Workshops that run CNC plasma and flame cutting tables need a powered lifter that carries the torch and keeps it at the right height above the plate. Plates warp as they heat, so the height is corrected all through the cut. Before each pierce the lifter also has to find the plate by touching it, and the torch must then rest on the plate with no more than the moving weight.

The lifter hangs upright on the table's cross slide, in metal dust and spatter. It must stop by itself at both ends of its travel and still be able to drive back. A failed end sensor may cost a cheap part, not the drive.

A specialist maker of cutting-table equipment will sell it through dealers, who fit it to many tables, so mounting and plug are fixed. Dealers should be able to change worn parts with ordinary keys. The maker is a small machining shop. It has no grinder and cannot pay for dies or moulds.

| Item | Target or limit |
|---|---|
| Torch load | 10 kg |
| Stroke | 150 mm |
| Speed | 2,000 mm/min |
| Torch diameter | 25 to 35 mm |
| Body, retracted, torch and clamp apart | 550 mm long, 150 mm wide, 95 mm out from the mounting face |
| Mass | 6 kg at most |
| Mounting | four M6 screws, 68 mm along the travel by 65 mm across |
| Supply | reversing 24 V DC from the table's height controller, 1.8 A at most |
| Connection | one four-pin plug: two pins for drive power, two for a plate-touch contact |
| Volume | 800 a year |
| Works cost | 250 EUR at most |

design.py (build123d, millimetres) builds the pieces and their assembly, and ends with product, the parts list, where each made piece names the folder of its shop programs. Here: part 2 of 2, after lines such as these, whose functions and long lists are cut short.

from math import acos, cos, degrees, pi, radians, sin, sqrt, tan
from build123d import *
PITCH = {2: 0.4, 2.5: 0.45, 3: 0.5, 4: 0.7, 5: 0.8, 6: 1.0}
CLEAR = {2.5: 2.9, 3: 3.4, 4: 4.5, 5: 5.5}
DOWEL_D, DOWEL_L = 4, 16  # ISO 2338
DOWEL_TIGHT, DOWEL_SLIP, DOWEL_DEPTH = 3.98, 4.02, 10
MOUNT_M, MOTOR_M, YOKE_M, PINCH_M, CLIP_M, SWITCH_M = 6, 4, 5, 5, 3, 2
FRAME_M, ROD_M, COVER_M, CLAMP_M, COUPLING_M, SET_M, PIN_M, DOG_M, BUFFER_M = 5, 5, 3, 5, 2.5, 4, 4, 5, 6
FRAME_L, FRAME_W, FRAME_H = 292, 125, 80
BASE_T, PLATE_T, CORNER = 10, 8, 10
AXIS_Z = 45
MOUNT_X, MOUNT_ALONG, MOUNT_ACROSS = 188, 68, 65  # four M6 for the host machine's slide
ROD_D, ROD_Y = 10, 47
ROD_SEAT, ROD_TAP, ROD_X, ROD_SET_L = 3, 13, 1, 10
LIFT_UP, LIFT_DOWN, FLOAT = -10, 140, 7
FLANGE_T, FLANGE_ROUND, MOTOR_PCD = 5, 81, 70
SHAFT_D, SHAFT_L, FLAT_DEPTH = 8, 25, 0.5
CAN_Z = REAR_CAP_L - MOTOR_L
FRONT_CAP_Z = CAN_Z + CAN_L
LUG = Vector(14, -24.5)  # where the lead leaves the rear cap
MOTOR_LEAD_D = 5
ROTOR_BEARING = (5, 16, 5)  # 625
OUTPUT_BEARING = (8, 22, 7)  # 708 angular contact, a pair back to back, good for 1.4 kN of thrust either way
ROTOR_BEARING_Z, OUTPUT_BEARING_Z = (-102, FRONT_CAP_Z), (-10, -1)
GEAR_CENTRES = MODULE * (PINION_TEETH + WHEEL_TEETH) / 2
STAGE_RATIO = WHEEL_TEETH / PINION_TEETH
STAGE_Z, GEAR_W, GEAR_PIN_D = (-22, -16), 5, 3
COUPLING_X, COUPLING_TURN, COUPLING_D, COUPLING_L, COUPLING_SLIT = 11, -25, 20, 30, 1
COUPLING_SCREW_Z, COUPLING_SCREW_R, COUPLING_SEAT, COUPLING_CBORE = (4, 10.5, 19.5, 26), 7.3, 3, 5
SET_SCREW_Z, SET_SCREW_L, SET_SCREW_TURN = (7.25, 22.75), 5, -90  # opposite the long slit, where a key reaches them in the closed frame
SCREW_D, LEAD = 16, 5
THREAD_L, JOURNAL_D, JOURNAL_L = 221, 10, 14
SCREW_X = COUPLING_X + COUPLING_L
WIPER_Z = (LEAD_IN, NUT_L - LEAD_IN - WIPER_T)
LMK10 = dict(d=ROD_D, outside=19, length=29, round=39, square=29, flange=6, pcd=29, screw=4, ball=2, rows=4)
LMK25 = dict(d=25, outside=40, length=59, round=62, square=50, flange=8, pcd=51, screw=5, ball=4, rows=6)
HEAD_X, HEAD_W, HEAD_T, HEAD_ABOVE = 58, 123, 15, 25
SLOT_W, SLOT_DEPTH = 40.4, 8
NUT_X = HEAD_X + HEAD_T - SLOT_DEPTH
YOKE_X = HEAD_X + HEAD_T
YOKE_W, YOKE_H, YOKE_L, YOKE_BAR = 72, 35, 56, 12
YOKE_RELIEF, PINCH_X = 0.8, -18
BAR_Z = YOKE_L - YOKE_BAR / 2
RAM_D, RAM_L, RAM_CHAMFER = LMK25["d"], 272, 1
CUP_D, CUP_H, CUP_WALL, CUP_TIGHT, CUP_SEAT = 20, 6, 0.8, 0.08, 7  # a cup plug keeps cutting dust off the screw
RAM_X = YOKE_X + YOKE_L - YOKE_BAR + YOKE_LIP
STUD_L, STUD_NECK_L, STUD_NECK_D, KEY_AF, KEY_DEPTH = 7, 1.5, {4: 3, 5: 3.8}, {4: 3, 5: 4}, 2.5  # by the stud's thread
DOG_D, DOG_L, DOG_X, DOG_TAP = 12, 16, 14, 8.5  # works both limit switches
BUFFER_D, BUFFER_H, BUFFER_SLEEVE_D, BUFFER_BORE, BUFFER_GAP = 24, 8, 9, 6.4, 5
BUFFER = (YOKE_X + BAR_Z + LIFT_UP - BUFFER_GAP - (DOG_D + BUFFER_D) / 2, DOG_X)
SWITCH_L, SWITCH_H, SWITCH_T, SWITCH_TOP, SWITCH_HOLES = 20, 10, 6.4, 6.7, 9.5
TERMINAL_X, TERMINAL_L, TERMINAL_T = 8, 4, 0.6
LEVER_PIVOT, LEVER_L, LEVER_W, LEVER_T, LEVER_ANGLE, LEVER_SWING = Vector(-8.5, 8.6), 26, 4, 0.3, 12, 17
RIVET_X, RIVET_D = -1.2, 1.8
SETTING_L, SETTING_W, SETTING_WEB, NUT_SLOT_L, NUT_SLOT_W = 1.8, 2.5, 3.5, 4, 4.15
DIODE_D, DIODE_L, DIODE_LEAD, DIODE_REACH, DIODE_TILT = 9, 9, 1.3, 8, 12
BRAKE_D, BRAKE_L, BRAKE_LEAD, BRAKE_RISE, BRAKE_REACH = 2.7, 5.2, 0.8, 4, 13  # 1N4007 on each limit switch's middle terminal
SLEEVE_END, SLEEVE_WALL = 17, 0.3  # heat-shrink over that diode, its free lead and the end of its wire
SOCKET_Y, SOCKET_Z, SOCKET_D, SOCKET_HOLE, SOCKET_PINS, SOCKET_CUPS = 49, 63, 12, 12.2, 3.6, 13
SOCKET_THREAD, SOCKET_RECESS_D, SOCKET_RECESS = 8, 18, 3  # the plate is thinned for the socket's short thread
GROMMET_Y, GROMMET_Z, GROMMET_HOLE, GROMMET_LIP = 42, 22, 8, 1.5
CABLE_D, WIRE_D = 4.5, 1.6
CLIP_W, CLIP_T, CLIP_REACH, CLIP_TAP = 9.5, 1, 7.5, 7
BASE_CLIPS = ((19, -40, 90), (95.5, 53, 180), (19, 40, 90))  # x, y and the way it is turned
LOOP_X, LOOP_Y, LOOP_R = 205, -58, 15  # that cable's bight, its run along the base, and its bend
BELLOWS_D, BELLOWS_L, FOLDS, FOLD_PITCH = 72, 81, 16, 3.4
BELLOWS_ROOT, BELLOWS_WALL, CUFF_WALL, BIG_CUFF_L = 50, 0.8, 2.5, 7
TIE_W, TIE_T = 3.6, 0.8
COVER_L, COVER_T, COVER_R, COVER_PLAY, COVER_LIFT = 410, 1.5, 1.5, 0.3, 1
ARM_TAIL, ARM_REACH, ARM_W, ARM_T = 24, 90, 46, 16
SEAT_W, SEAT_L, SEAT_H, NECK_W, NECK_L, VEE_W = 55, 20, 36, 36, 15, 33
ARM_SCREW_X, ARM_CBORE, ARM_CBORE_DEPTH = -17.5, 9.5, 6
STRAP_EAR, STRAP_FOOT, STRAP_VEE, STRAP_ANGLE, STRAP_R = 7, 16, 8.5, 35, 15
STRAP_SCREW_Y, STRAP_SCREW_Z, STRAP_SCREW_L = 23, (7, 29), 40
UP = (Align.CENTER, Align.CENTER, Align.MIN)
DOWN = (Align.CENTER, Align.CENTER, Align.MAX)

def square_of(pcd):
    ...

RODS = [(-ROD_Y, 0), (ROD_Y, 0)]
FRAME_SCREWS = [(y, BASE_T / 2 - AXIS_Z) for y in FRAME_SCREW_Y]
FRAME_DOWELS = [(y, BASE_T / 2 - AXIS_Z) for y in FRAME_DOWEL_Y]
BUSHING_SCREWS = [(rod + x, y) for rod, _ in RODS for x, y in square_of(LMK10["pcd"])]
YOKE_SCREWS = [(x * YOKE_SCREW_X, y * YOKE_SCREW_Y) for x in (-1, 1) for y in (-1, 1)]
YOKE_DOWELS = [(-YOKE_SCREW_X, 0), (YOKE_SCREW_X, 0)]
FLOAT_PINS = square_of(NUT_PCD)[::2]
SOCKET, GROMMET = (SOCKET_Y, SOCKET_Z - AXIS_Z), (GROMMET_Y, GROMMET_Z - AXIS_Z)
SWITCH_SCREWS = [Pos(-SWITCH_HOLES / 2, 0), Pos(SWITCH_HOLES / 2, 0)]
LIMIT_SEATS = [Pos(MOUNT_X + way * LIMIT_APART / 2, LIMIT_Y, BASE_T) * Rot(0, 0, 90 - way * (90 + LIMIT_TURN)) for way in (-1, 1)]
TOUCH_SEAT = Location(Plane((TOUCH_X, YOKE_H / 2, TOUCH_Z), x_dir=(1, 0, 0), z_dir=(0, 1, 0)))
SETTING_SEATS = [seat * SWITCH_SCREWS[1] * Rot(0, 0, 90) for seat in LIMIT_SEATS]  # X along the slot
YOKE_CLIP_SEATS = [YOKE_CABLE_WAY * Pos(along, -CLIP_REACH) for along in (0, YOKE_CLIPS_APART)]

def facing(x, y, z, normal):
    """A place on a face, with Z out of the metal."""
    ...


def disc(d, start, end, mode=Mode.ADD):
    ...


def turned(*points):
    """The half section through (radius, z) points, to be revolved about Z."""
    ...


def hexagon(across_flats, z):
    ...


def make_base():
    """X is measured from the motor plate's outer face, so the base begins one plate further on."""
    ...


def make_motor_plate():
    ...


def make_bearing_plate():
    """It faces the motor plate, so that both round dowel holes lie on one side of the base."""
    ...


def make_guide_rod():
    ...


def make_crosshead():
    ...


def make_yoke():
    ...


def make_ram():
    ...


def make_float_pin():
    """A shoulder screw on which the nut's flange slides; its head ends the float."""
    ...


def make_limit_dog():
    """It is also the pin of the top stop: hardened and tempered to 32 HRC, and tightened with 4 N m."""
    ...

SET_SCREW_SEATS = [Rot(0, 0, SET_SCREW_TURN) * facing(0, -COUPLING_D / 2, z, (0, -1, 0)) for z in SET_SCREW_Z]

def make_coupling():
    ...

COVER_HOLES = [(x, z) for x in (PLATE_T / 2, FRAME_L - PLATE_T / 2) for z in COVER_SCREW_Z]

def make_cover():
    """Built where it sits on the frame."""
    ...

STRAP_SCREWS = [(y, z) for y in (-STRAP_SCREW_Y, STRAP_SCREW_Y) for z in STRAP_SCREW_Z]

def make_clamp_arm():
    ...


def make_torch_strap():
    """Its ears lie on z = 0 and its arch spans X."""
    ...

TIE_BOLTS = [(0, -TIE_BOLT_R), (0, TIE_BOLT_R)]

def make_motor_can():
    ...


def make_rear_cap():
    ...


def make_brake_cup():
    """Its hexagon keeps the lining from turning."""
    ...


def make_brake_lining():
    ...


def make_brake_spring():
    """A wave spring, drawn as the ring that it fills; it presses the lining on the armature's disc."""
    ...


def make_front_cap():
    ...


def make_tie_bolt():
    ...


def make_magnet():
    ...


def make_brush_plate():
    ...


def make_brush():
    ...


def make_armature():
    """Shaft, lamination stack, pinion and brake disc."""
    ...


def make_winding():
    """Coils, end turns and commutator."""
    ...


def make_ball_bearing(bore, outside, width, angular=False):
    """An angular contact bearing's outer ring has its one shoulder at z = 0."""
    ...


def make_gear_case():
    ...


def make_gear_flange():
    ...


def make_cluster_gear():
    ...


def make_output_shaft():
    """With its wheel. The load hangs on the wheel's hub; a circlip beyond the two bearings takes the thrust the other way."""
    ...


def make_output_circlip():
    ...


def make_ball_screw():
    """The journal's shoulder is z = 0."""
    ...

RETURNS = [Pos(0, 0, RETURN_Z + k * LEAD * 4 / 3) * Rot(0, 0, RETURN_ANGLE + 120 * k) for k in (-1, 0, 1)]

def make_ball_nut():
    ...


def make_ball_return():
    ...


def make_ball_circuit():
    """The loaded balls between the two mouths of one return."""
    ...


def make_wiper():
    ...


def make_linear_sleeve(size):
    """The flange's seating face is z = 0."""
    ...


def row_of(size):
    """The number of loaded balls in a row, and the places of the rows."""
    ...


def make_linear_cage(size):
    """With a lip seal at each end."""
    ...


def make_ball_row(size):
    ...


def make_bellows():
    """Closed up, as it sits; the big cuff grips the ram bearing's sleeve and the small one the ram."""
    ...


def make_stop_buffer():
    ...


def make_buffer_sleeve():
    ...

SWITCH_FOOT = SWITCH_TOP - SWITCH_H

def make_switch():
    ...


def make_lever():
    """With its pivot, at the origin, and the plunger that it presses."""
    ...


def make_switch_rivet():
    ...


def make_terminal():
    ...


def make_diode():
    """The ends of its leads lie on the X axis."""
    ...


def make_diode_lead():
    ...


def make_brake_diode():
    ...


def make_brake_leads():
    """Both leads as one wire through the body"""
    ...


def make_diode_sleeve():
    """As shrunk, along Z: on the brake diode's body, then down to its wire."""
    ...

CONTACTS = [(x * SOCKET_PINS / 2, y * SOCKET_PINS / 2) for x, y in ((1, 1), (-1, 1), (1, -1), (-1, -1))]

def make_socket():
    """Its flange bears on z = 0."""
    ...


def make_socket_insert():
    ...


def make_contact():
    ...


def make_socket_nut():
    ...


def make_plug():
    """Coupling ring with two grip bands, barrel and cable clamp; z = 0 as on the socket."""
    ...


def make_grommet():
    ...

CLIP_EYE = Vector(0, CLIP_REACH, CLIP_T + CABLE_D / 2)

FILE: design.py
def make_cable_clip():
    with BuildPart() as clip:
        with BuildSketch():
            Circle(CLIP_W / 2)
            Rectangle(CLIP_W, CLIP_REACH, align=(Align.CENTER, Align.MIN))
            Circle(CLEAR[CLIP_M] / 2, mode=Mode.SUBTRACT)
        extrude(amount=2 * CLIP_T)
        with Locations(Pos(CLIP_EYE) * Rot(0, 90, 0)):
            Cylinder(CABLE_D / 2 + CLIP_T, CLIP_W)
            Cylinder(CABLE_D / 2, CLIP_W, mode=Mode.SUBTRACT)
    return clip.part


def make_cable_tie(d):
    """Drawn tight round a diameter d, its head toward -Y."""
    with BuildPart() as tie:
        disc(d + 2 * TIE_T, 0, TIE_W)
        with Locations((0, -d / 2, TIE_W / 2)):
            Box(5, 4, TIE_W + 1, align=(Align.CENTER, Align.MAX, Align.CENTER))
        disc(d, -1, TIE_W + 1, Mode.SUBTRACT)
    return tie.part


# ======================================================================== bought: fasteners
def shank(d, length):
    return [(0, -length), (0.38 * d, -length), (d / 2, 0.12 * d - length), (d / 2, 0)]


def make_cap_screw(d, length):
    """ISO 4762."""
    head, key = {2.5: (4.5, 2), 4: (7, 3), 5: (8.5, 4)}[d]
    with BuildPart() as screw:
        revolve(turned(*shank(d, length), (head / 2, 0), (head / 2, 0.9 * d), (0.45 * head, d), (0, d)), Axis.Z)
        extrude(hexagon(key, d), amount=-0.55 * d, mode=Mode.SUBTRACT)
    return screw.part


def make_pan_screw(d, length):
    """ISO 7045."""
    head, high = {2: (4, 1.6), 3: (5.6, 2.4)}[d]
    with BuildPart() as screw:
        revolve(turned(*shank(d, length), (head / 2, 0), (head / 2, 0.45 * high), (0.43 * head, 0.78 * high), (0.29 * head, high), (0, high)), Axis.Z)
        with Locations([Pos(0, 0, high) * Rot(0, 0, turn) for turn in (0, 90)]):
            Box(0.5 * head, 0.12 * head, 0.6 * high, align=DOWN, mode=Mode.SUBTRACT)
    return screw.part


def make_button_screw(length):
    """ISO 7380 M6."""
    with BuildPart() as screw:
        revolve(turned(*shank(BUFFER_M, length), (5.25, 0), (5.25, 0.5), (4.75, 1.3), (3.7, 2.4), (2.4, 3.3), (0, 3.3)), Axis.Z)
        extrude(hexagon(4, 3.3), amount=-2.1, mode=Mode.SUBTRACT)
    return screw.part


def make_set_screw(length):
    """ISO 4026 M4."""
    with BuildPart() as screw:
        revolve(turned(*shank(SET_M, length), (0, 0)), Axis.Z)
        extrude(hexagon(2, 0), amount=-2, mode=Mode.SUBTRACT)
    return screw.part


def make_switch_nut():
    """ISO 4032 M2."""
    with BuildPart() as nut:
        extrude(hexagon(4, 0), amount=1.6)
        disc(SWITCH_M, 0, 1.6, Mode.SUBTRACT)
    return nut.part


def make_cup_plug():
    with BuildPart() as cup:
        disc(CUP_D + CUP_TIGHT, 0, CUP_H)
        chamfer(cup.edges().sort_by(Axis.Z)[0], 0.3)
        disc(CUP_D + CUP_TIGHT - 2 * CUP_WALL, CUP_WALL, CUP_H, Mode.SUBTRACT)
    return cup.part


def make_dowel():
    with BuildPart() as dowel:
        Cylinder(DOWEL_D / 2, DOWEL_L, align=UP)
        chamfer(dowel.edges().filter_by(GeomType.CIRCLE), 0.4)
    return dowel.part


# ======================================================================== places
def on_axis(x):
    return Location(Plane((x, 0, AXIS_Z), x_dir=(0, 1, 0), z_dir=(1, 0, 0)))


BACK = Rot(0, 180, 0)
AT_MOTOR, AT_BEARING = on_axis(0), on_axis(FRAME_L) * BACK
AT_COUPLING, AT_NUT, AT_HEAD, AT_YOKE = on_axis(COUPLING_X) * Rot(0, 0, COUPLING_TURN), on_axis(NUT_X), on_axis(HEAD_X), on_axis(YOKE_X)
AT_RAM_BEARING, AT_BELLOWS, AT_SOCKET = on_axis(FRAME_L - PLATE_T), on_axis(FRAME_L), on_axis(SOCKET_RECESS) * Pos(SOCKET)
AT_BUSHINGS = [AT_HEAD * Pos(rod) for rod in RODS]
SWITCH_SEATS = [*LIMIT_SEATS, AT_YOKE * TOUCH_SEAT]  # upper limit, lower limit, touch
AT_SWITCHES = [seat * Pos(0, 0, SWITCH_T / 2) * Rot(over, 0, 0) for seat, over in zip(SWITCH_SEATS, (0, 180, 0))]
AT_DIODES = [at * Pos(0, SWITCH_FOOT - 1) * Rot(tilt, 0, 0) for at, tilt in zip(AT_SWITCHES, (-DIODE_TILT, DIODE_TILT))]
AT_BRAKES = [at * Pos(0, SWITCH_FOOT - TERMINAL_L / 2) * turn for at, turn in zip(AT_SWITCHES, (Location(), BACK))]
AT_CLIPS = [*[Pos(x, y, BASE_T) * Rot(0, 0, turn) for x, y, turn in BASE_CLIPS], *[AT_YOKE * seat for seat in YOKE_CLIP_SEATS]]
AT_BUFFER = Pos(*BUFFER, BASE_T)
# Cover and clamp are taken off and lie by the lifter. In service the cover sits on the end plates and the clamp on the ram's free end
AT_COVER = Pos(COVER_L - FRAME_L, 338, -COVER_LIFT)
AT_CLAMP = Pos(-50, 300, 0) * Rot(0, 0, 90)
AT_STRAP = AT_CLAMP * Location(Plane((ARM_REACH, 0, SEAT_H / 2), x_dir=(0, 1, 0), z_dir=(1, 0, 0)))
AT_COVER_SCREWS = [Pos(-100 + 9 * (k % 2), 290 + 9 * (k // 2), 2.4) * BACK for k in range(2 * len(COVER_HOLES))]


def copies(name, count, first=1):
    return [f"{name}-{k}" for k in range(first, first + count)]


def cable(d, finish, *points):
    return {"d": d, "finish": finish, "through": [[body, list(at), list(way)] for body, at, way in points]}


def spot(body, at, point, way):
    """A point of a cable and its direction, given in a piece's own frame."""
    here = (at * Pos(point)).position
    return body, here, (at * Pos(Vector(point) + Vector(way))).position - here


if __name__ == "__main__":
    rod, float_pin, dowel = make_guide_rod(), make_float_pin(), make_dowel()
    tie_bolt, magnet, brush = make_tie_bolt(), make_magnet(), make_brush()
    rotor_bearing, output_bearing = make_ball_bearing(*ROTOR_BEARING), make_ball_bearing(*OUTPUT_BEARING, angular=True)
    ball_return, ball_circuit, wiper = make_ball_return(), make_ball_circuit(), make_wiper()
    bushing, bushing_cage, bushing_balls, ram_balls = make_linear_sleeve(LMK10), make_linear_cage(LMK10), make_ball_row(LMK10), make_ball_row(LMK25)
    switch, lever, terminal, diode, diode_lead = make_switch(), make_lever(), make_terminal(), make_diode(), make_diode_lead()
    brake_diode, brake_leads, diode_sleeve = make_brake_diode(), make_brake_leads(), make_diode_sleeve()
    rivet, contact, clip, switch_nut = make_switch_rivet(), make_contact(), make_cable_clip(), make_switch_nut()
    set_screw, rod_set_screw = make_set_screw(SET_SCREW_L), make_set_screw(ROD_SET_L)
    m5 = {length: make_cap_screw(5, length) for length in (10, 16, 20, 25, 30, 35, STRAP_SCREW_L)}
    m4x10, m4x12, m2_5x8 = make_cap_screw(4, 10), make_cap_screw(4, 12), make_cap_screw(2.5, 8)
    m2x12, m3x8, m3x6 = make_pan_screw(2, 12), make_pan_screw(3, 8), make_pan_screw(3, 6)
    ends = (AT_MOTOR, AT_BEARING)

    assembly = Compound(children=[
        Location() * make_base(),  # Base-1
        AT_MOTOR * make_motor_plate(),  # Motor plate-1
        AT_BEARING * make_bearing_plate(),  # Bearing plate-1
        *[on_axis(ROD_X) * Pos(at) * rod for at in RODS],  # Guide rod
        *[AT_BEARING * Pos(at) * BACK * m5[16] for at in RODS],  # Rod screw
        *[AT_MOTOR * facing(way * (ROD_Y + ROD_D / 2 + ROD_SET_L), 0, PLATE_T / 2, (way, 0, 0)) * rod_set_screw for way in (-1, 1)],  # Rod set screw
        *[end * Pos(at) * BACK * m5[20] for end in ends for at in FRAME_SCREWS],  # Frame screw
        *[end * Pos(*at, PLATE_T + DOWEL_DEPTH - DOWEL_L) * dowel for end in ends for at in FRAME_DOWELS],  # Frame dowel
        AT_BUFFER * make_stop_buffer(),  # Stop buffer-1
        AT_BUFFER * make_buffer_sleeve(),  # Buffer sleeve-1
        AT_BUFFER * Pos(0, 0, BUFFER_H) * make_button_screw(16),  # Buffer screw-1

        AT_MOTOR * make_motor_can(),  # Motor can-1
        AT_MOTOR * make_rear_cap(),  # Motor rear cap-1
        AT_MOTOR * make_brake_cup(),  # Brake cup-1
        AT_MOTOR * make_brake_lining(),  # Brake lining-1
        AT_MOTOR * make_brake_spring(),  # Brake spring-1
        AT_MOTOR * make_front_cap(),  # Motor front cap-1
        *[AT_MOTOR * Pos(at) * tie_bolt for at in TIE_BOLTS],  # Motor tie bolt
        *[AT_MOTOR * Rot(0, 0, turn) * magnet for turn in (-65, 115)],  # Motor magnet
        AT_MOTOR * make_brush_plate(),  # Brush plate-1
        *[AT_MOTOR * Rot(0, 0, turn) * brush for turn in (0, 180)],  # Brush
        AT_MOTOR * make_armature(),  # Armature-1
        AT_MOTOR * make_winding(),  # Winding-1
        *[on_axis(z) * rotor_bearing for z in ROTOR_BEARING_Z],  # Armature bearing
        AT_MOTOR * make_gear_case(),  # Gear case-1
        AT_MOTOR * make_gear_flange(),  # Gear flange-1
        AT_MOTOR * Pos(0, -GEAR_CENTRES) * make_cluster_gear(),  # Cluster gear-1
        AT_MOTOR * make_output_shaft(),  # Output shaft-1
        *[at * output_bearing for at in (on_axis(OUTPUT_BEARING_Z[0] + OUTPUT_BEARING[2]) * BACK, on_axis(OUTPUT_BEARING_Z[1]))],  # Output bearing
        AT_MOTOR * make_output_circlip(),  # Output circlip-1
        *[on_axis(PLATE_T) * Pos(at) * m4x12 for at in square_of(MOTOR_PCD)],  # Motor screw

        AT_COUPLING * make_coupling(),  # Coupling-1
        *[AT_COUPLING * facing(COUPLING_SCREW_R, COUPLING_SEAT, z, (0, 1, 0)) * m2_5x8 for z in COUPLING_SCREW_Z],  # Coupling screw
        *[AT_COUPLING * seat * Pos(0, 0, (d - COUPLING_D) / 2 - FLAT_DEPTH + SET_SCREW_L) * set_screw for d, seat in zip((SHAFT_D, JOURNAL_D), SET_SCREW_SEATS)],  # Set screw
        on_axis(SCREW_X) * make_ball_screw(),  # Ball screw-1
        AT_NUT * make_ball_nut(),  # Ball nut-1
        *[AT_NUT * at * ball_return for at in RETURNS],  # Ball return
        *[AT_NUT * at * ball_circuit for at in RETURNS],  # Ball circuit
        *[AT_NUT * Pos(0, 0, z) * wiper for z in WIPER_Z],  # Wiper

        AT_HEAD * make_crosshead(),  # Crosshead-1
        *[at * bushing for at in AT_BUSHINGS],  # Rod bushing
        *[at * bushing_cage for at in AT_BUSHINGS],  # Bushing cage
        *[at * row * bushing_balls for at in AT_BUSHINGS for row in row_of(LMK10)[1]],  # Bushing balls
        *[on_axis(HEAD_X - LMK10["flange"] + LMK10["screw"]) * Pos(at) * BACK * m4x10 for at in BUSHING_SCREWS],  # Bushing screw
        *[AT_NUT * Pos(at) * float_pin for at in FLOAT_PINS],  # Float pin
        AT_YOKE * make_yoke(),  # Yoke-1
        *[on_axis(YOKE_X - DOWEL_L / 2) * Pos(at) * dowel for at in YOKE_DOWELS],  # Yoke dowel
        *[AT_HEAD * Pos(at) * BACK * m5[25] for at in YOKE_SCREWS],  # Yoke screw
        AT_YOKE * facing(PINCH_X, YOKE_H / 2, BAR_Z, (0, 1, 0)) * m5[30],  # Pinch screw-1
        AT_YOKE * facing(DOG_X, -YOKE_H / 2, BAR_Z, (0, -1, 0)) * make_limit_dog(),  # Limit dog-1
        on_axis(RAM_X) * make_ram(),  # Ram-1
        on_axis(RAM_X + RAM_L - CUP_SEAT) * make_cup_plug(),  # Cup plug-1
        AT_RAM_BEARING * make_linear_sleeve(LMK25),  # Ram bearing-1
        AT_RAM_BEARING * make_linear_cage(LMK25),  # Ram bearing cage-1
        *[AT_RAM_BEARING * row * ram_balls for row in row_of(LMK25)[1]],  # Ram bearing balls
        *[AT_RAM_BEARING * Pos(*at, LMK25["screw"] - LMK25["flange"]) * BACK * m5[10] for at in square_of(LMK25["pcd"])],  # Bearing screw
        AT_BELLOWS * make_bellows(),  # Bellows-1
        AT_BELLOWS * Pos(0, 0, (BIG_CUFF_L - TIE_W) / 2) * make_cable_tie(LMK25["outside"] + 2 * CUFF_WALL),  # Cable tie-1

        *[at * switch for at in AT_SWITCHES],  # Microswitch
        *[at * Pos(LEVER_PIVOT) * Rot(0, 0, LEVER_ANGLE) * lever for at in AT_SWITCHES],  # Switch lever
        *[at * Pos(x, SWITCH_FOOT) * terminal for at in AT_SWITCHES for x in (-TERMINAL_X, 0, TERMINAL_X)],  # Switch terminal
        *[at * Pos(RIVET_X, 0) * rivet for at in AT_SWITCHES],  # Switch rivet
        *[seat * hole * Pos(0, 0, SWITCH_T) * m2x12 for seat in SWITCH_SEATS for hole in SWITCH_SCREWS],  # Switch screw
        *[seat * Pos(0, 0, -SETTING_WEB) * BACK * switch_nut for seat in SETTING_SEATS],  # Switch nut
        *[at * diode for at in AT_DIODES],  # Diode
        *[at * turn * diode_lead for at in AT_DIODES for turn in (BACK, Location())],  # Diode lead
        *[at * brake_diode for at in AT_BRAKES],  # Brake diode
        *[at * brake_leads for at in AT_BRAKES],  # Brake diode leads
        *[at * Pos(0, 0, BRAKE_RISE) * Rot(0, 90, 0) * diode_sleeve for at in AT_BRAKES],  # Diode sleeve
        AT_SOCKET * make_socket(),  # Socket-1
        AT_SOCKET * make_socket_insert(),  # Socket insert-1
        *[AT_SOCKET * Pos(at) * contact for at in CONTACTS],  # Socket pin
        on_axis(PLATE_T) * Pos(SOCKET) * make_socket_nut(),  # Socket nut-1
        AT_SOCKET * make_plug(),  # Plug-1
        AT_MOTOR * Pos(GROMMET) * make_grommet(),  # Grommet-1
        on_axis(PLATE_T + GROMMET_LIP + TIE_W + 0.5) * Pos(GROMMET) * BACK * Rot(0, 0, 90) * make_cable_tie(MOTOR_LEAD_D),  # Lead tie-1
        *[at * clip for at in AT_CLIPS],  # Cable clip
        *[at * Pos(0, 0, 2 * CLIP_T) * m3x8 for at in AT_CLIPS],  # Clip screw

        AT_COVER * make_cover(),  # Cover-1
        *[at * m3x6 for at in AT_COVER_SCREWS],  # Cover screw
        AT_CLAMP * make_clamp_arm(),  # Clamp arm-1
        AT_CLAMP * facing(ARM_SCREW_X, ARM_W / 2 - ARM_CBORE_DEPTH, ARM_T / 2, (0, 1, 0)) * m5[35],  # Arm screw-1
        AT_STRAP * make_torch_strap(),  # Torch strap-1
        *[AT_STRAP * Pos(y, z - SEAT_H / 2, STRAP_EAR) * m5[STRAP_SCREW_L] for y, z in STRAP_SCREWS],  # Strap screw
    ])

    GEAR_MOTOR = "DC gear motor 24 V 20 W, 3030 rpm at rated load, with spur gearbox 7.56:1, 60 mm flange, output on two 708 angular contact bearings for 1.4 kN thrust, rear friction brake 12 to 16 N mm"
    BALL_SCREW = "ball screw SFU1605, rolled C7, 235 mm, with flanged nut and machined journal"
    BUSHING, RAM_BEARING = "linear ball bearing LMK10UU", "linear ball bearing LMK25UU"
    SWITCH, DIODE, SOCKET_NAME = "lever microswitch KW12, SPDT, 250 V 5 A", "rectifier diode 6A10, 1000 V 6 A", "panel socket GX12, 4 pins, 125 V 5 A"
    BRAKE_DIODE = "rectifier diode 1N4007, 1000 V 1 A, 30 A surge"
    STOP_BUFFER = "rubber buffer 24 x 8, NBR 90 Shore A, bonded to a steel sleeve for M6"
    X, Y, Z = Vector(1, 0, 0), Vector(0, 1, 0), Vector(0, 0, 1)

    def bought(name, material, finish, grams, **more):
        return {"bought": name, "material": material, "finish": finish, "grams": grams, **more}

    def thread(male, d, pitch, start, end, at=(0, 0)):
        return {"male": male, "d": d, "pitch": pitch, "from": [*at, start], "to": [*at, end]}

    def put(names, way, travel):
        return {"put": [names] if isinstance(names, str) else names, "from": list(way), "travel": travel}

    def switch_parts(k):
        return [f"Microswitch-{k}", f"Switch lever-{k}", f"Switch rivet-{k}", *copies("Switch terminal", 3, 3 * k - 2)]

    def diode_parts(k):
        return [f"Diode-{k}", *copies("Diode lead", 2, 2 * k - 1)]

    def bushing_parts(k):
        return [f"Rod bushing-{k}", f"Bushing cage-{k}", *copies("Bushing balls", 4, 4 * k - 3)]

    def lever_joint(name, on, at):
        _, pivot, axis = spot(on, at, LEVER_PIVOT, -Z)
        return {"name": name, "type": "hinge", "on": on, "moves": name, "at": list(pivot), "axis": list(axis), "range": [0, LEVER_SWING]}

    def terminal_of(k, side, way):
        """Along the outer face of a limit switch's end terminal: side -1 is COM, 1 is NC; way 1 leaves it, -1 arrives."""
        return spot("frame", AT_SWITCHES[k], (side * (TERMINAL_X + (TERMINAL_T + WIRE_D) / 2), SWITCH_FOOT - TERMINAL_L / 2, 0), -Y * way)

    def brake_lead(k):
        """Through the sleeve, on to a brake diode's free lead."""
        return [spot("frame", AT_BRAKES[k], (x, 0, BRAKE_RISE), -X) for x in (SLEEVE_END, BRAKE_REACH)]

    def pin(k, way):
        return spot("frame", AT_SOCKET, (*CONTACTS[k - 1], SOCKET_CUPS), Z * way)

    def eye(body, k, way, aside=0, up=0):
        """Into and out of a clip."""
        return [spot(body, AT_CLIPS[k], CLIP_EYE + Vector(end * way * CLIP_W / 2, aside, up), X * way) for end in (-1, 1)]

    def run(*points, body="frame"):
        return [(body, at, way) for at, way in points]

    nut_parts = ["Ball nut-1", *copies("Ball return", 3), *copies("Ball circuit", 3), *copies("Wiper", 2)]
    motor_parts = ["Motor can-1", "Motor rear cap-1", "Motor front cap-1", *copies("Motor tie bolt", 2), *copies("Motor magnet", 2), "Brush plate-1", *copies("Brush", 2),
                   "Armature-1", "Winding-1", "Brake cup-1", "Brake lining-1", "Brake spring-1", *copies("Armature bearing", 2), "Gear case-1", "Gear flange-1", "Cluster gear-1", "Output shaft-1", *copies("Output bearing", 2),
                   "Output circlip-1"]
    jaw, spine = Z.rotate(Axis.X, COUPLING_TURN), -Z.rotate(Axis.X, COUPLING_TURN + SET_SCREW_TURN)
    cable_z, wire_z = BASE_T + CLIP_EYE.Z, BASE_T + WIRE_D
    lead_end, sleeve_start = Vector(PLATE_T + 8, GROMMET_Y, GROMMET_Z), Vector(21, 57, 45)

    product = {
        "name": "Torch height lifter with ball screw and round ram, 150 mm stroke",
        "yearly": 800,
        "part_of": "CNC plasma cutting machine",
        "pieces": {
            "Base": {"folder": "base", "material": "aluminium 6061-T6", "finish": "aluminium"},
            "Motor plate": {"folder": "motor_plate", "material": "aluminium 6061-T6", "finish": "aluminium"},
            "Bearing plate": {"folder": "bearing_plate", "material": "aluminium 6061-T6", "finish": "aluminium"},
            "Guide rod": {"folder": "guide_rod", "material": "hardened shaft steel", "finish": "steel"},
            "Crosshead": {"folder": "crosshead", "material": "aluminium 6061-T6", "finish": "aluminium",
                          "threads": [thread(False, PIN_M, PITCH[PIN_M], 0, HEAD_T - SLOT_DEPTH, at) for at in FLOAT_PINS]},
            "Yoke": {"folder": "yoke", "material": "aluminium 6061-T6", "finish": "aluminium",
                     "threads": [{"male": False, "d": DOG_M, "pitch": PITCH[DOG_M], "from": [DOG_X, -YOKE_H / 2, BAR_Z], "to": [DOG_X, DOG_TAP - YOKE_H / 2, BAR_Z]}]},
            "Ram": {"folder": "ram", "material": "hardened shaft steel", "finish": "steel"},
            "Float pin": {"folder": "float_pin", "material": "stainless steel 303", "finish": "stainless steel", "threads": [thread(True, PIN_M, PITCH[PIN_M], -STUD_NECK_L, -STUD_L)]},
            "Limit dog": {"folder": "limit_dog", "material": "alloy steel 42CrMo4", "finish": "blackened steel", "threads": [thread(True, DOG_M, PITCH[DOG_M], -STUD_NECK_L, -STUD_L)]},
            "Coupling": {"folder": "coupling", "material": "stainless steel 303", "finish": "stainless steel"},
            "Cover": {"folder": "cover", "material": "aluminium 5052-H32", "finish": "#2b2d2f paint"},
            "Clamp arm": {"folder": "clamp_arm", "material": "aluminium 6061-T6", "finish": "aluminium"},
            "Torch strap": {"folder": "torch_strap", "material": "aluminium 6061-T6", "finish": "aluminium"},

            "Motor can": bought(GEAR_MOTOR, "steel", "#1d1f22 paint", 165),
            "Motor rear cap": bought(GEAR_MOTOR, "aluminium", "chrome", 45),
            "Brake cup": bought(GEAR_MOTOR, "aluminium", "aluminium", 10),
            "Brake lining": bought(GEAR_MOTOR, "bakelite", "dark grey plastic", 3),
            "Brake spring": bought(GEAR_MOTOR, "spring steel", "blackened steel", 1),
            "Motor front cap": bought(GEAR_MOTOR, "aluminium", "chrome", 32),
            "Motor tie bolt": bought(GEAR_MOTOR, "steel", "zinc steel", 4),
            "Motor magnet": bought(GEAR_MOTOR, "ferrite", "dark grey plastic", 45),
            "Brush plate": bought(GEAR_MOTOR, "bakelite", "#6b4423 plastic", 3),
            "Brush": bought(GEAR_MOTOR, "carbon", "black plastic", 0.5),
            "Armature": bought(GEAR_MOTOR, "steel", "steel", 186),
            "Winding": bought(GEAR_MOTOR, "copper", "copper", 60),
            "Armature bearing": bought(GEAR_MOTOR, "bearing steel", "steel", 5),
            "Gear case": bought(GEAR_MOTOR, "aluminium", "#8e9092 paint", 60),
            "Gear flange": bought(GEAR_MOTOR, "aluminium", "aluminium", 60, threads=[thread(False, MOTOR_M, PITCH[MOTOR_M], 0, -FLANGE_T, at) for at in square_of(MOTOR_PCD)]),
            "Cluster gear": bought(GEAR_MOTOR, "steel", "blackened steel", 13),
            "Output shaft": bought(GEAR_MOTOR, "steel", "steel", 25),
            "Output bearing": bought(GEAR_MOTOR, "bearing steel", "steel", 12),
            "Output circlip": bought(GEAR_MOTOR, "spring steel", "blackened steel", 0.2),
            "Ball screw": bought(BALL_SCREW, "bearing steel", "steel", 310),
            "Ball nut": bought(BALL_SCREW, "bearing steel", "steel", 170),
            "Ball return": bought(BALL_SCREW, "acetal (POM)", "#f2603a plastic", 0.6),
            "Ball circuit": bought(BALL_SCREW, "bearing steel", "chrome", 2),
            "Wiper": bought(BALL_SCREW, "acetal (POM)", "black plastic", 0.6),
            "Rod bushing": bought(BUSHING, "bearing steel", "steel", 48),
            "Bushing cage": bought(BUSHING, "acetal (POM)", "black plastic", 2),
            "Bushing balls": bought(BUSHING, "bearing steel", "chrome", 0.3),
            "Ram bearing": bought(RAM_BEARING, "bearing steel", "steel", 250),
            "Ram bearing cage": bought(RAM_BEARING, "acetal (POM)", "black plastic", 20),
            "Ram bearing balls": bought(RAM_BEARING, "bearing steel", "chrome", 2.4),
            "Bellows": bought("round rod bellows, sewn CR-coated fabric, vented, 72 outside, rubber cuffs 40 and 25, 60 to 240 long", "rubber CR", "black rubber", 70),
            "Stop buffer": bought(STOP_BUFFER, "rubber NBR", "black rubber", 4),
            "Buffer sleeve": bought(STOP_BUFFER, "steel", "zinc steel", 2),
            "Cup plug": bought("cup plug 20 x 6", "steel", "zinc steel", 4),
            "Microswitch": bought(SWITCH, "PBT-GF30 V0", "black plastic", 1.6),
            "Switch lever": bought(SWITCH, "stainless spring steel 301", "stainless steel", 0.3),
            "Switch terminal": bought(SWITCH, "brass", "zinc steel", 0.06),
            "Switch rivet": bought(SWITCH, "brass", "nickel", 0.13),
            "Diode": bought(DIODE, "epoxy", "black plastic", 1.6),
            "Diode lead": bought(DIODE, "copper", "zinc steel", 0.1),
            "Brake diode": bought(BRAKE_DIODE, "epoxy", "black plastic", 0.06),
            "Brake diode leads": bought(BRAKE_DIODE, "copper", "zinc steel", 0.07),
            "Diode sleeve": bought("heat-shrink sleeve 3.2, 2:1", "polyolefin", "black plastic", 0.05, flexible=True),
            "Socket": bought(SOCKET_NAME, "brass", "nickel", 7, threads=[thread(True, SOCKET_D, 1, 0, SOCKET_THREAD), thread(True, SOCKET_D, 1, -1.5, -7)]),
            "Socket insert": bought(SOCKET_NAME, "bakelite", "black plastic", 1),
            "Socket pin": bought(SOCKET_NAME, "brass", "brass", 0.2),
            "Socket nut": bought("panel nut M12 x 1, 15 across flats", "brass", "nickel", 2, threads=[thread(False, SOCKET_D, 1, 0, 2.5)]),
            "Plug": bought("cable plug GX12, 4 pins, 125 V 5 A", "brass", "nickel", 12, threads=[thread(False, SOCKET_D, 1, -2.5, -7)]),
            "Grommet": bought("sleeve grommet, bore 5, for a hole of 8", "rubber", "black rubber", 0.5),
            "Cable clip": bought("nylon P-clip for 4.5 mm cable", "PA6", "#dfe2ea plastic", 0.5),
            "Cable tie": bought("cable tie 3.6 x 200", "PA6", "black plastic", 0.7, flexible=True),
            "Lead tie": bought("cable tie 3.6 x 100", "PA6", "black plastic", 0.2, flexible=True),

            "Rod screw": {"bought": "ISO4762 M5x16", "finish": "stainless steel"},
            "Frame screw": {"bought": "ISO4762 M5x20", "finish": "stainless steel"},
            "Yoke screw": {"bought": "ISO4762 M5x25", "finish": "stainless steel"},
            "Pinch screw": {"bought": "ISO4762 M5x30", "finish": "stainless steel"},
            "Bearing screw": {"bought": "ISO4762 M5x10", "finish": "stainless steel"},
            "Arm screw": {"bought": "ISO4762 M5x35", "finish": "stainless steel"},
            "Strap screw": bought("socket cap screw M5 x 40, threaded to the head, GB/T 70.1", "stainless steel 304", "stainless steel", 8,
                                  threads=[thread(True, CLAMP_M, PITCH[CLAMP_M], 0, -STRAP_SCREW_L)]),
            "Motor screw": {"bought": "ISO4762 M4x12", "finish": "stainless steel"},
            "Bushing screw": {"bought": "ISO4762 M4x10", "finish": "stainless steel"},
            "Coupling screw": {"bought": "ISO4762 M2.5x8", "finish": "blackened steel"},
            "Set screw": {"bought": "ISO4026 M4x5", "finish": "blackened steel"},
            "Rod set screw": {"bought": "ISO4026 M4x10", "finish": "blackened steel"},
            "Buffer screw": {"bought": "ISO7380 M6x16", "finish": "blackened steel"},
            "Switch screw": {"bought": "ISO7045 M2x12"},
            "Switch nut": {"bought": "ISO4032 M2"},
            "Clip screw": {"bought": "ISO7045 M3x8"},
            "Cover screw": {"bought": "ISO7045 M3x6"},
            "Frame dowel": {"bought": "ISO2338 4x16"},
            "Yoke dowel": {"bought": "ISO2338 4x16"},
        },
        "bodies": {
            "frame": ["Base-1"],
            "nut": nut_parts,
            "carriage": ["Crosshead-1", *bushing_parts(1), *bushing_parts(2), *copies("Bushing screw", 8), *copies("Float pin", 2), "Yoke-1", *copies("Yoke dowel", 2),
                         *copies("Yoke screw", 4), "Pinch screw-1", "Limit dog-1", "Ram-1", "Cup plug-1", "Microswitch-3", "Switch rivet-3", *copies("Switch terminal", 3, 7),
                         *copies("Switch screw", 2, 5), *copies("Cable clip", 2, 4), *copies("Clip screw", 2, 4)],
            "screw": ["Ball screw-1", "Coupling-1", *copies("Coupling screw", 4), *copies("Set screw", 2), "Output shaft-1", "Output circlip-1"],
            "cluster gear": ["Cluster gear-1"],
            "armature": ["Armature-1", "Winding-1"],
            "upper limit lever": ["Switch lever-1"],
            "lower limit lever": ["Switch lever-2"],
            "touch lever": ["Switch lever-3"],
        },
        "joins": [
            *[[name, "Base-1", "press"] for name in copies("Frame dowel", 4)],
            *[[name, "Crosshead-1", "press"] for name in copies("Yoke dowel", 2)],
            ["Cup plug-1", "Ram-1", "press"],
            ["Ram-1", "Yoke-1", "clamp"],
            ["Output shaft-1", "Coupling-1", "clamp"],
            ["Ball screw-1", "Coupling-1", "clamp"],
            ["Grommet-1", "Motor plate-1", "snap"],
            ["Bellows-1", "Ram bearing-1", "press"],  # a rubber cuff stretched on
            ["Cable tie-1", "Bellows-1", "tie"],
            *[[f"Diode lead-{lead}", f"Switch terminal-{tag}", "solder"] for lead, tag in ((1, 1), (2, 3), (3, 4), (4, 6))],
            *[[f"Brake diode leads-{lead}", f"Switch terminal-{tag}", "solder"] for lead, tag in ((1, 2), (2, 5))],
            *[[f"Diode sleeve-{k}", f"Brake diode-{k}", "press"] for k in (1, 2)],  # shrunk on
        ],
        "joints": [
            # Each limit switch is set to trip at its end of the range, with its lever flat (12 degrees); 5 mm on, the dog has pressed it 3 degrees more.
            # The dog meets the buffer 5 mm above the range, and the yoke meets the ram bearing 7 mm below it.
            {"name": "lift", "type": "slide", "on": "frame", "moves": "nut", "at": [NUT_X, 0, AXIS_Z], "axis": list(X), "range": [LIFT_UP, LIFT_DOWN]},
            # The carriage hangs on the nut's flange by its weight, and stays behind when the torch lands.
            {"name": "float", "type": "slide", "on": "nut", "moves": "carriage", "at": [NUT_X, 0, AXIS_Z], "axis": list(X), "range": [-FLOAT, 0], "holds_by": "load"},
            {"name": "screw", "type": "hinge", "on": "frame", "moves": "screw", "at": [0, 0, AXIS_Z], "axis": list(X)},
            {"name": "cluster gear", "type": "hinge", "on": "frame", "moves": "cluster gear", "at": [STAGE_Z[1], 0, AXIS_Z - GEAR_CENTRES], "axis": list(X)},
            {"name": "armature", "type": "hinge", "on": "frame", "moves": "armature", "at": [FRONT_CAP_Z, 0, AXIS_Z], "axis": list(X)},
            lever_joint("upper limit lever", "frame", AT_SWITCHES[0]),
            lever_joint("lower limit lever", "frame", AT_SWITCHES[1]),
            lever_joint("touch lever", "carriage", AT_SWITCHES[2]),
        ],
        "stops": [
            {"joint": "float", "at": 0, "between": ["Crosshead-1", "Ball nut-1"]},
            {"joint": "float", "at": -FLOAT, "between": ["Float pin-1", "Ball nut-1"]},
        ],
        "couples": [
            {"follows": "screw", "drive": "lift", "ratio": -360 / LEAD, "between": ["Ball screw-1", "Ball nut-1"], "unit": True},
            {"follows": "cluster gear", "drive": "screw", "ratio": -STAGE_RATIO, "between": ["Cluster gear-1", "Output shaft-1"]},
            {"follows": "armature", "drive": "cluster gear", "ratio": -STAGE_RATIO, "between": ["Armature-1", "Cluster gear-1"]},
        ],
        "followers": [
            {"joint": "upper limit lever", "between": ["Switch lever-1", "Limit dog-1"], "toward": -1},
            {"joint": "lower limit lever", "between": ["Switch lever-2", "Limit dog-1"], "toward": -1},
            {"joint": "touch lever", "between": ["Switch lever-3", "Ball nut-1"], "toward": -1},
        ],
        # The bellows stretches between its cuffs but has no spring force to speak of; its small cuff grips the ram
        "springs": [{"copy": "Bellows-1", "from": ["frame", [FRAME_L, 0, AXIS_Z]], "to": ["carriage", [FRAME_L + BELLOWS_L, 0, AXIS_Z]]}],
        # The screw doesn't lock itself, so a friction brake on the armature always drags: 12 to 16 N mm x 7.56 on a 5 mm lead hold 114 to 152 N, against 113 N.
        # It rubs at every correction, so until its life is tested a heavy torch is still lowered before the plug is pulled.
        # 0.063 N m x 7.56 x 0.81 (gears) x 0.9 (screw) on a 5 mm lead gives 437 N, rated 400; less the brake's 152 N that leaves 248 N. 3,030 rpm gives 33.4 mm/s.
        "drives": [{"joint": "lift", "by": ["Motor can-1", "Armature-1"], "rated": 248, "peak": 650, "speed": 33.4, "brake": True}],
        "tools": [{"on": "Ram-1", "at": [RAM_X + RAM_L, 0, AXIS_Z], "payload_kg": 10}],

        # One rail: +-24 V by PWM from the host's height controller, fused there and limited to 1.8 A.
        # The host's stop relay must cut it and join pins 1 and 2, which brakes the motor within 2 mm anywhere in the stroke.
        # Motor, 1.2 A rated: pin 1 - upper limit NC, COM - lower limit NC, COM - motor plus; motor minus - pin 2. 0.5 mm2 wire.
        # A 6A10 bridges COM and NC of each limit switch, the two opposed: a tripped switch blocks its own direction and lets the motor back away.
        # A 1N4007 joins NO of each to motor minus: a tripped switch shorts the coasting motor, 5 A falling off in 50 ms, and it stops within 2 mm.
        # Touch switch (NO), a dry contact for the controller's 24 V 10 mA input: pins 3 and 4, by the sleeved cable that loops to the yoke.
        # A tie behind the grommet takes any pull on the motor's lead.
        "cables": [
            cable(MOTOR_LEAD_D, "black rubber", spot("frame", AT_MOTOR, (LUG.X, LUG.Y, CAN_Z), Z),
                  *run(((-55, 32, GROMMET_Z), (1, 0.5, 0)), ((-6, GROMMET_Y, GROMMET_Z), X), (lead_end, X))),
            cable(WIRE_D, "black rubber", *run((lead_end + (0, -0.9, 1), X), ((25, 39, 33), Z), ((27, 39, 52), Z), ((23.5, 44.5, 63), (-1, 0.8, 0.6))), pin(2, -1)),
            cable(WIRE_D, "grey plastic", pin(1, 1), *run(((28.5, 55.5, 55), (0.2, 0.2, -1)), ((30, 55, 28), (0.2, 0, -1)), ((45, 52, 16.5), (1, -0.3, -0.1)), ((68, 43, 14), (1, -0.1, -0.2))),
                  *eye("frame", 1, -1, 1, -0.6), terminal_of(0, 1, -1)),
            cable(WIRE_D, "grey plastic", terminal_of(0, -1, 1), *run(((142, 49.5, wire_z), X), ((MOUNT_X, 42, wire_z), X), ((255, 53.5, wire_z), X), ((266, 44, 12.5), -Y)), terminal_of(1, 1, -1)),
            cable(WIRE_D, "grey plastic", *run((lead_end - Z, X), ((40, 46.5, wire_z), X)), *eye("frame", 1, -1, -1, -0.6),
                  *run(((122, 53, wire_z), X), ((142, 52, wire_z), X), ((MOUNT_X, 44, wire_z), X), ((234, 49, 14.2), X)), terminal_of(1, -1, -1)),
            cable(WIRE_D, "black rubber", *run((lead_end + (0, 0.9, 1), X), ((42, 46, 14), (1, 0, -0.1))), *eye("frame", 1, -1, 0, 1),
                  *run(((122, 51, 13.5), X), ((142, 50.5, 13.5), X), ((MOUNT_X, 46, 12.5), X)), *brake_lead(1)),
            cable(WIRE_D, "black rubber", *run((lead_end + (0, -0.9, -0.4), X), ((42, 43.5, 13), (1, 0, -0.1)), ((80, 32, 14.5), (1, -0.25, 0.1))), *brake_lead(0)),
            cable(WIRE_D, "black rubber", pin(3, 1), *run(((22.5, 54, 57), (0.2, 0.6, -1)), (sleeve_start + (-1, 0, 0), (-0.4, 0, -1)))),
            cable(WIRE_D, "black rubber", pin(4, 1), *run(((24.5, 52, 56), (0.1, 0.8, -1)), (sleeve_start + (1, 0, 0), (-0.4, 0, -1)))),
            # From the yoke's lower clip this cable's loop rolls along the base, under the rod and clear of it, and is long enough for the lower stop.
            cable(CABLE_D, "black rubber", *run((sleeve_start, (-0.4, 0, -1)), ((13.5, 58, 27), (-0.3, -0.1, -1))), *eye("frame", 2, -1), *eye("frame", 0, -1),
                  *run(((25, LOOP_Y, cable_z), X), ((LOOP_X - LOOP_R, LOOP_Y, cable_z), X), ((LOOP_X, LOOP_Y + LOOP_R, cable_z), Y)), *eye("carriage", 4, -1),
                  *eye("carriage", 3, -1)),
            cable(1.2, "grey plastic", eye("carriage", 3, -1, -0.8)[1], *run(((93.7, -36.7, 65.7), (-0.1, 0.6, 1)), body="carriage")),
            cable(1.2, "grey plastic", eye("carriage", 3, -1, 0.8)[1], *run(((95.5, -40, 65), (0.1, 0, 1)), ((97, -34.5, 70.5), (0.1, 1, 0.1)), ((95.5, -28, 67.6), (-0.3, 0.8, -1)), body="carriage")),
        ],
        # The screws of coupling, crosshead, yoke and clamp arm, the set screws, the float pins and the dog go in with medium threadlocker; it is not listed as a join
        "order": [
            put("Base-1", Z, 20),
            put(copies("Frame dowel", 2), -X, 20),
            put(copies("Frame dowel", 2, 3), X, 20),
            put(copies("Switch nut", 2), -Z, 10),
            *[step for k in (1, 2) for step in (put(switch_parts(k), Z, 20), put(copies("Switch screw", 2, 2 * k - 1), Z, 20), put(diode_parts(k), Z, 20))],
            *[put([f"Brake diode-{k}", f"Brake diode leads-{k}"], Z, 20) for k in (1, 2)],
            *[put(f"Diode sleeve-{k + 1}", brake_lead(k)[0][2] * -1, 12) for k in (0, 1)],
            put(["Stop buffer-1", "Buffer sleeve-1"], Z, 20),
            put("Buffer screw-1", Z, 20),
            put(copies("Cable clip", 3), Z, 20),
            put(copies("Clip screw", 3), Z, 20),
            {"group": "ram", "steps": [put("Ram-1", Z, 20), put("Cup plug-1", X, 15)]},
            {"group": "carriage", "steps": [
                put("Crosshead-1", Z, 20),
                put(copies("Yoke dowel", 2), X, 20),
                put(bushing_parts(1), -X, 30),
                put(bushing_parts(2), -X, 30),
                put(copies("Bushing screw", 8), -X, 20),
                put(["Ball screw-1", *nut_parts], X, 60),
                put(copies("Float pin", 2), X, 50),
                put("Yoke-1", X, 195),
                put(copies("Yoke screw", 4), -X, 35),
                put("Limit dog-1", -Z, 20),
                put(switch_parts(3), Z, 20),
                put(copies("Switch screw", 2, 5), Z, 20),
                put(copies("Cable clip", 2, 4), -Y, 20),
                put(copies("Clip screw", 2, 4), -Y, 20),
                put("@ram", X, 150),
                put("Pinch screw-1", Z, 40),
                put("Coupling-1", -X, 20),
                put("Set screw-2", spine, 15),
                put(copies("Coupling screw", 2, 3), jaw, 20),
            ]},
            {"group": "slide", "steps": [
                put("Bearing plate-1", Z, 20),
                put(["Ram bearing-1", "Ram bearing cage-1", *copies("Ram bearing balls", 6)], -X, 60),
                put(copies("Bearing screw", 4), -X, 20),
                put(copies("Guide rod", 2), -X, 20),
                put(copies("Rod screw", 2), X, 25),
                put("@carriage", -X, 395),
            ]},
            {"group": "motor end", "steps": [
                put("Motor plate-1", Z, 20),
                put(["Socket-1", "Socket insert-1", *copies("Socket pin", 4)], -X, 25),
                put("Socket nut-1", X, 20),
                put("Grommet-1", -X, 15),
                put(motor_parts, -X, 35),
                put(copies("Motor screw", 4), X, 20),
            ]},
            # Both plates go endwise on to the dowels, up to the base's end faces. The rods are locked only when the frame is tight, and the coupling last.
            {"put": ["@slide"], "path": [list(X * 10), list(Z * 40)]},
            put(copies("Frame screw", 4, 5), X, 25),
            put("@motor end", -X, 30),
            put(copies("Frame screw", 4), -X, 25),
            put("Rod set screw-1", -Y, 15),
            put("Rod set screw-2", Y, 15),
            put("Set screw-1", spine, 15),
            put(copies("Coupling screw", 2), jaw, 20),
            put("Bellows-1", X, 110),
            {"put": ["Cable tie-1", "Lead tie-1"], "in_place": "tied"},
            put("Plug-1", -X, 20),
            # Clamp and cover are only laid by here. On the machine the clamp is pushed on to the ram and the cover screwed to the end plates
            put("Clamp arm-1", Z, 20),
            put("Arm screw-1", -X, 45),
            put("Torch strap-1", Y, 20),
            put(copies("Strap screw", 4), Y, 50),
            put("Cover-1", Z, 20),
            put(copies("Cover screw", 8), Z, 20),
        ],
        "show": [
            {"move": {"lift": 120}, "seconds": 3.7, "steady": True},
            {"move": {"lift": 126, "float": -6}, "seconds": 0.2, "steady": True},
            {"move": {"lift": 120, "float": 0}, "seconds": 0.2, "steady": True},
            {"move": {"lift": 112}, "seconds": 0.3, "steady": True},
            {"move": {"lift": 117}, "seconds": 0.2, "steady": True},
            {"move": {"lift": LIFT_UP}, "seconds": 3.9, "steady": True},
        ],
        "beside": ["Cover-1", *copies("Cover screw", 8), "Clamp arm-1"],
        "spec": {
            "grams": 5000,
            "volts": 24,
            "watts": 20,
            "work": [{"drive": "lift", "by": "motor", "out": "lift", "travel": LIFT_DOWN - LIFT_UP, "newtons": 98, "rated": 248}],
            "loads": [{"on": "Ram-1", "newtons": 98, "way": list(X), "at": [RAM_X + RAM_L, 0, AXIS_Z + ARM_REACH]}],
        },
    }
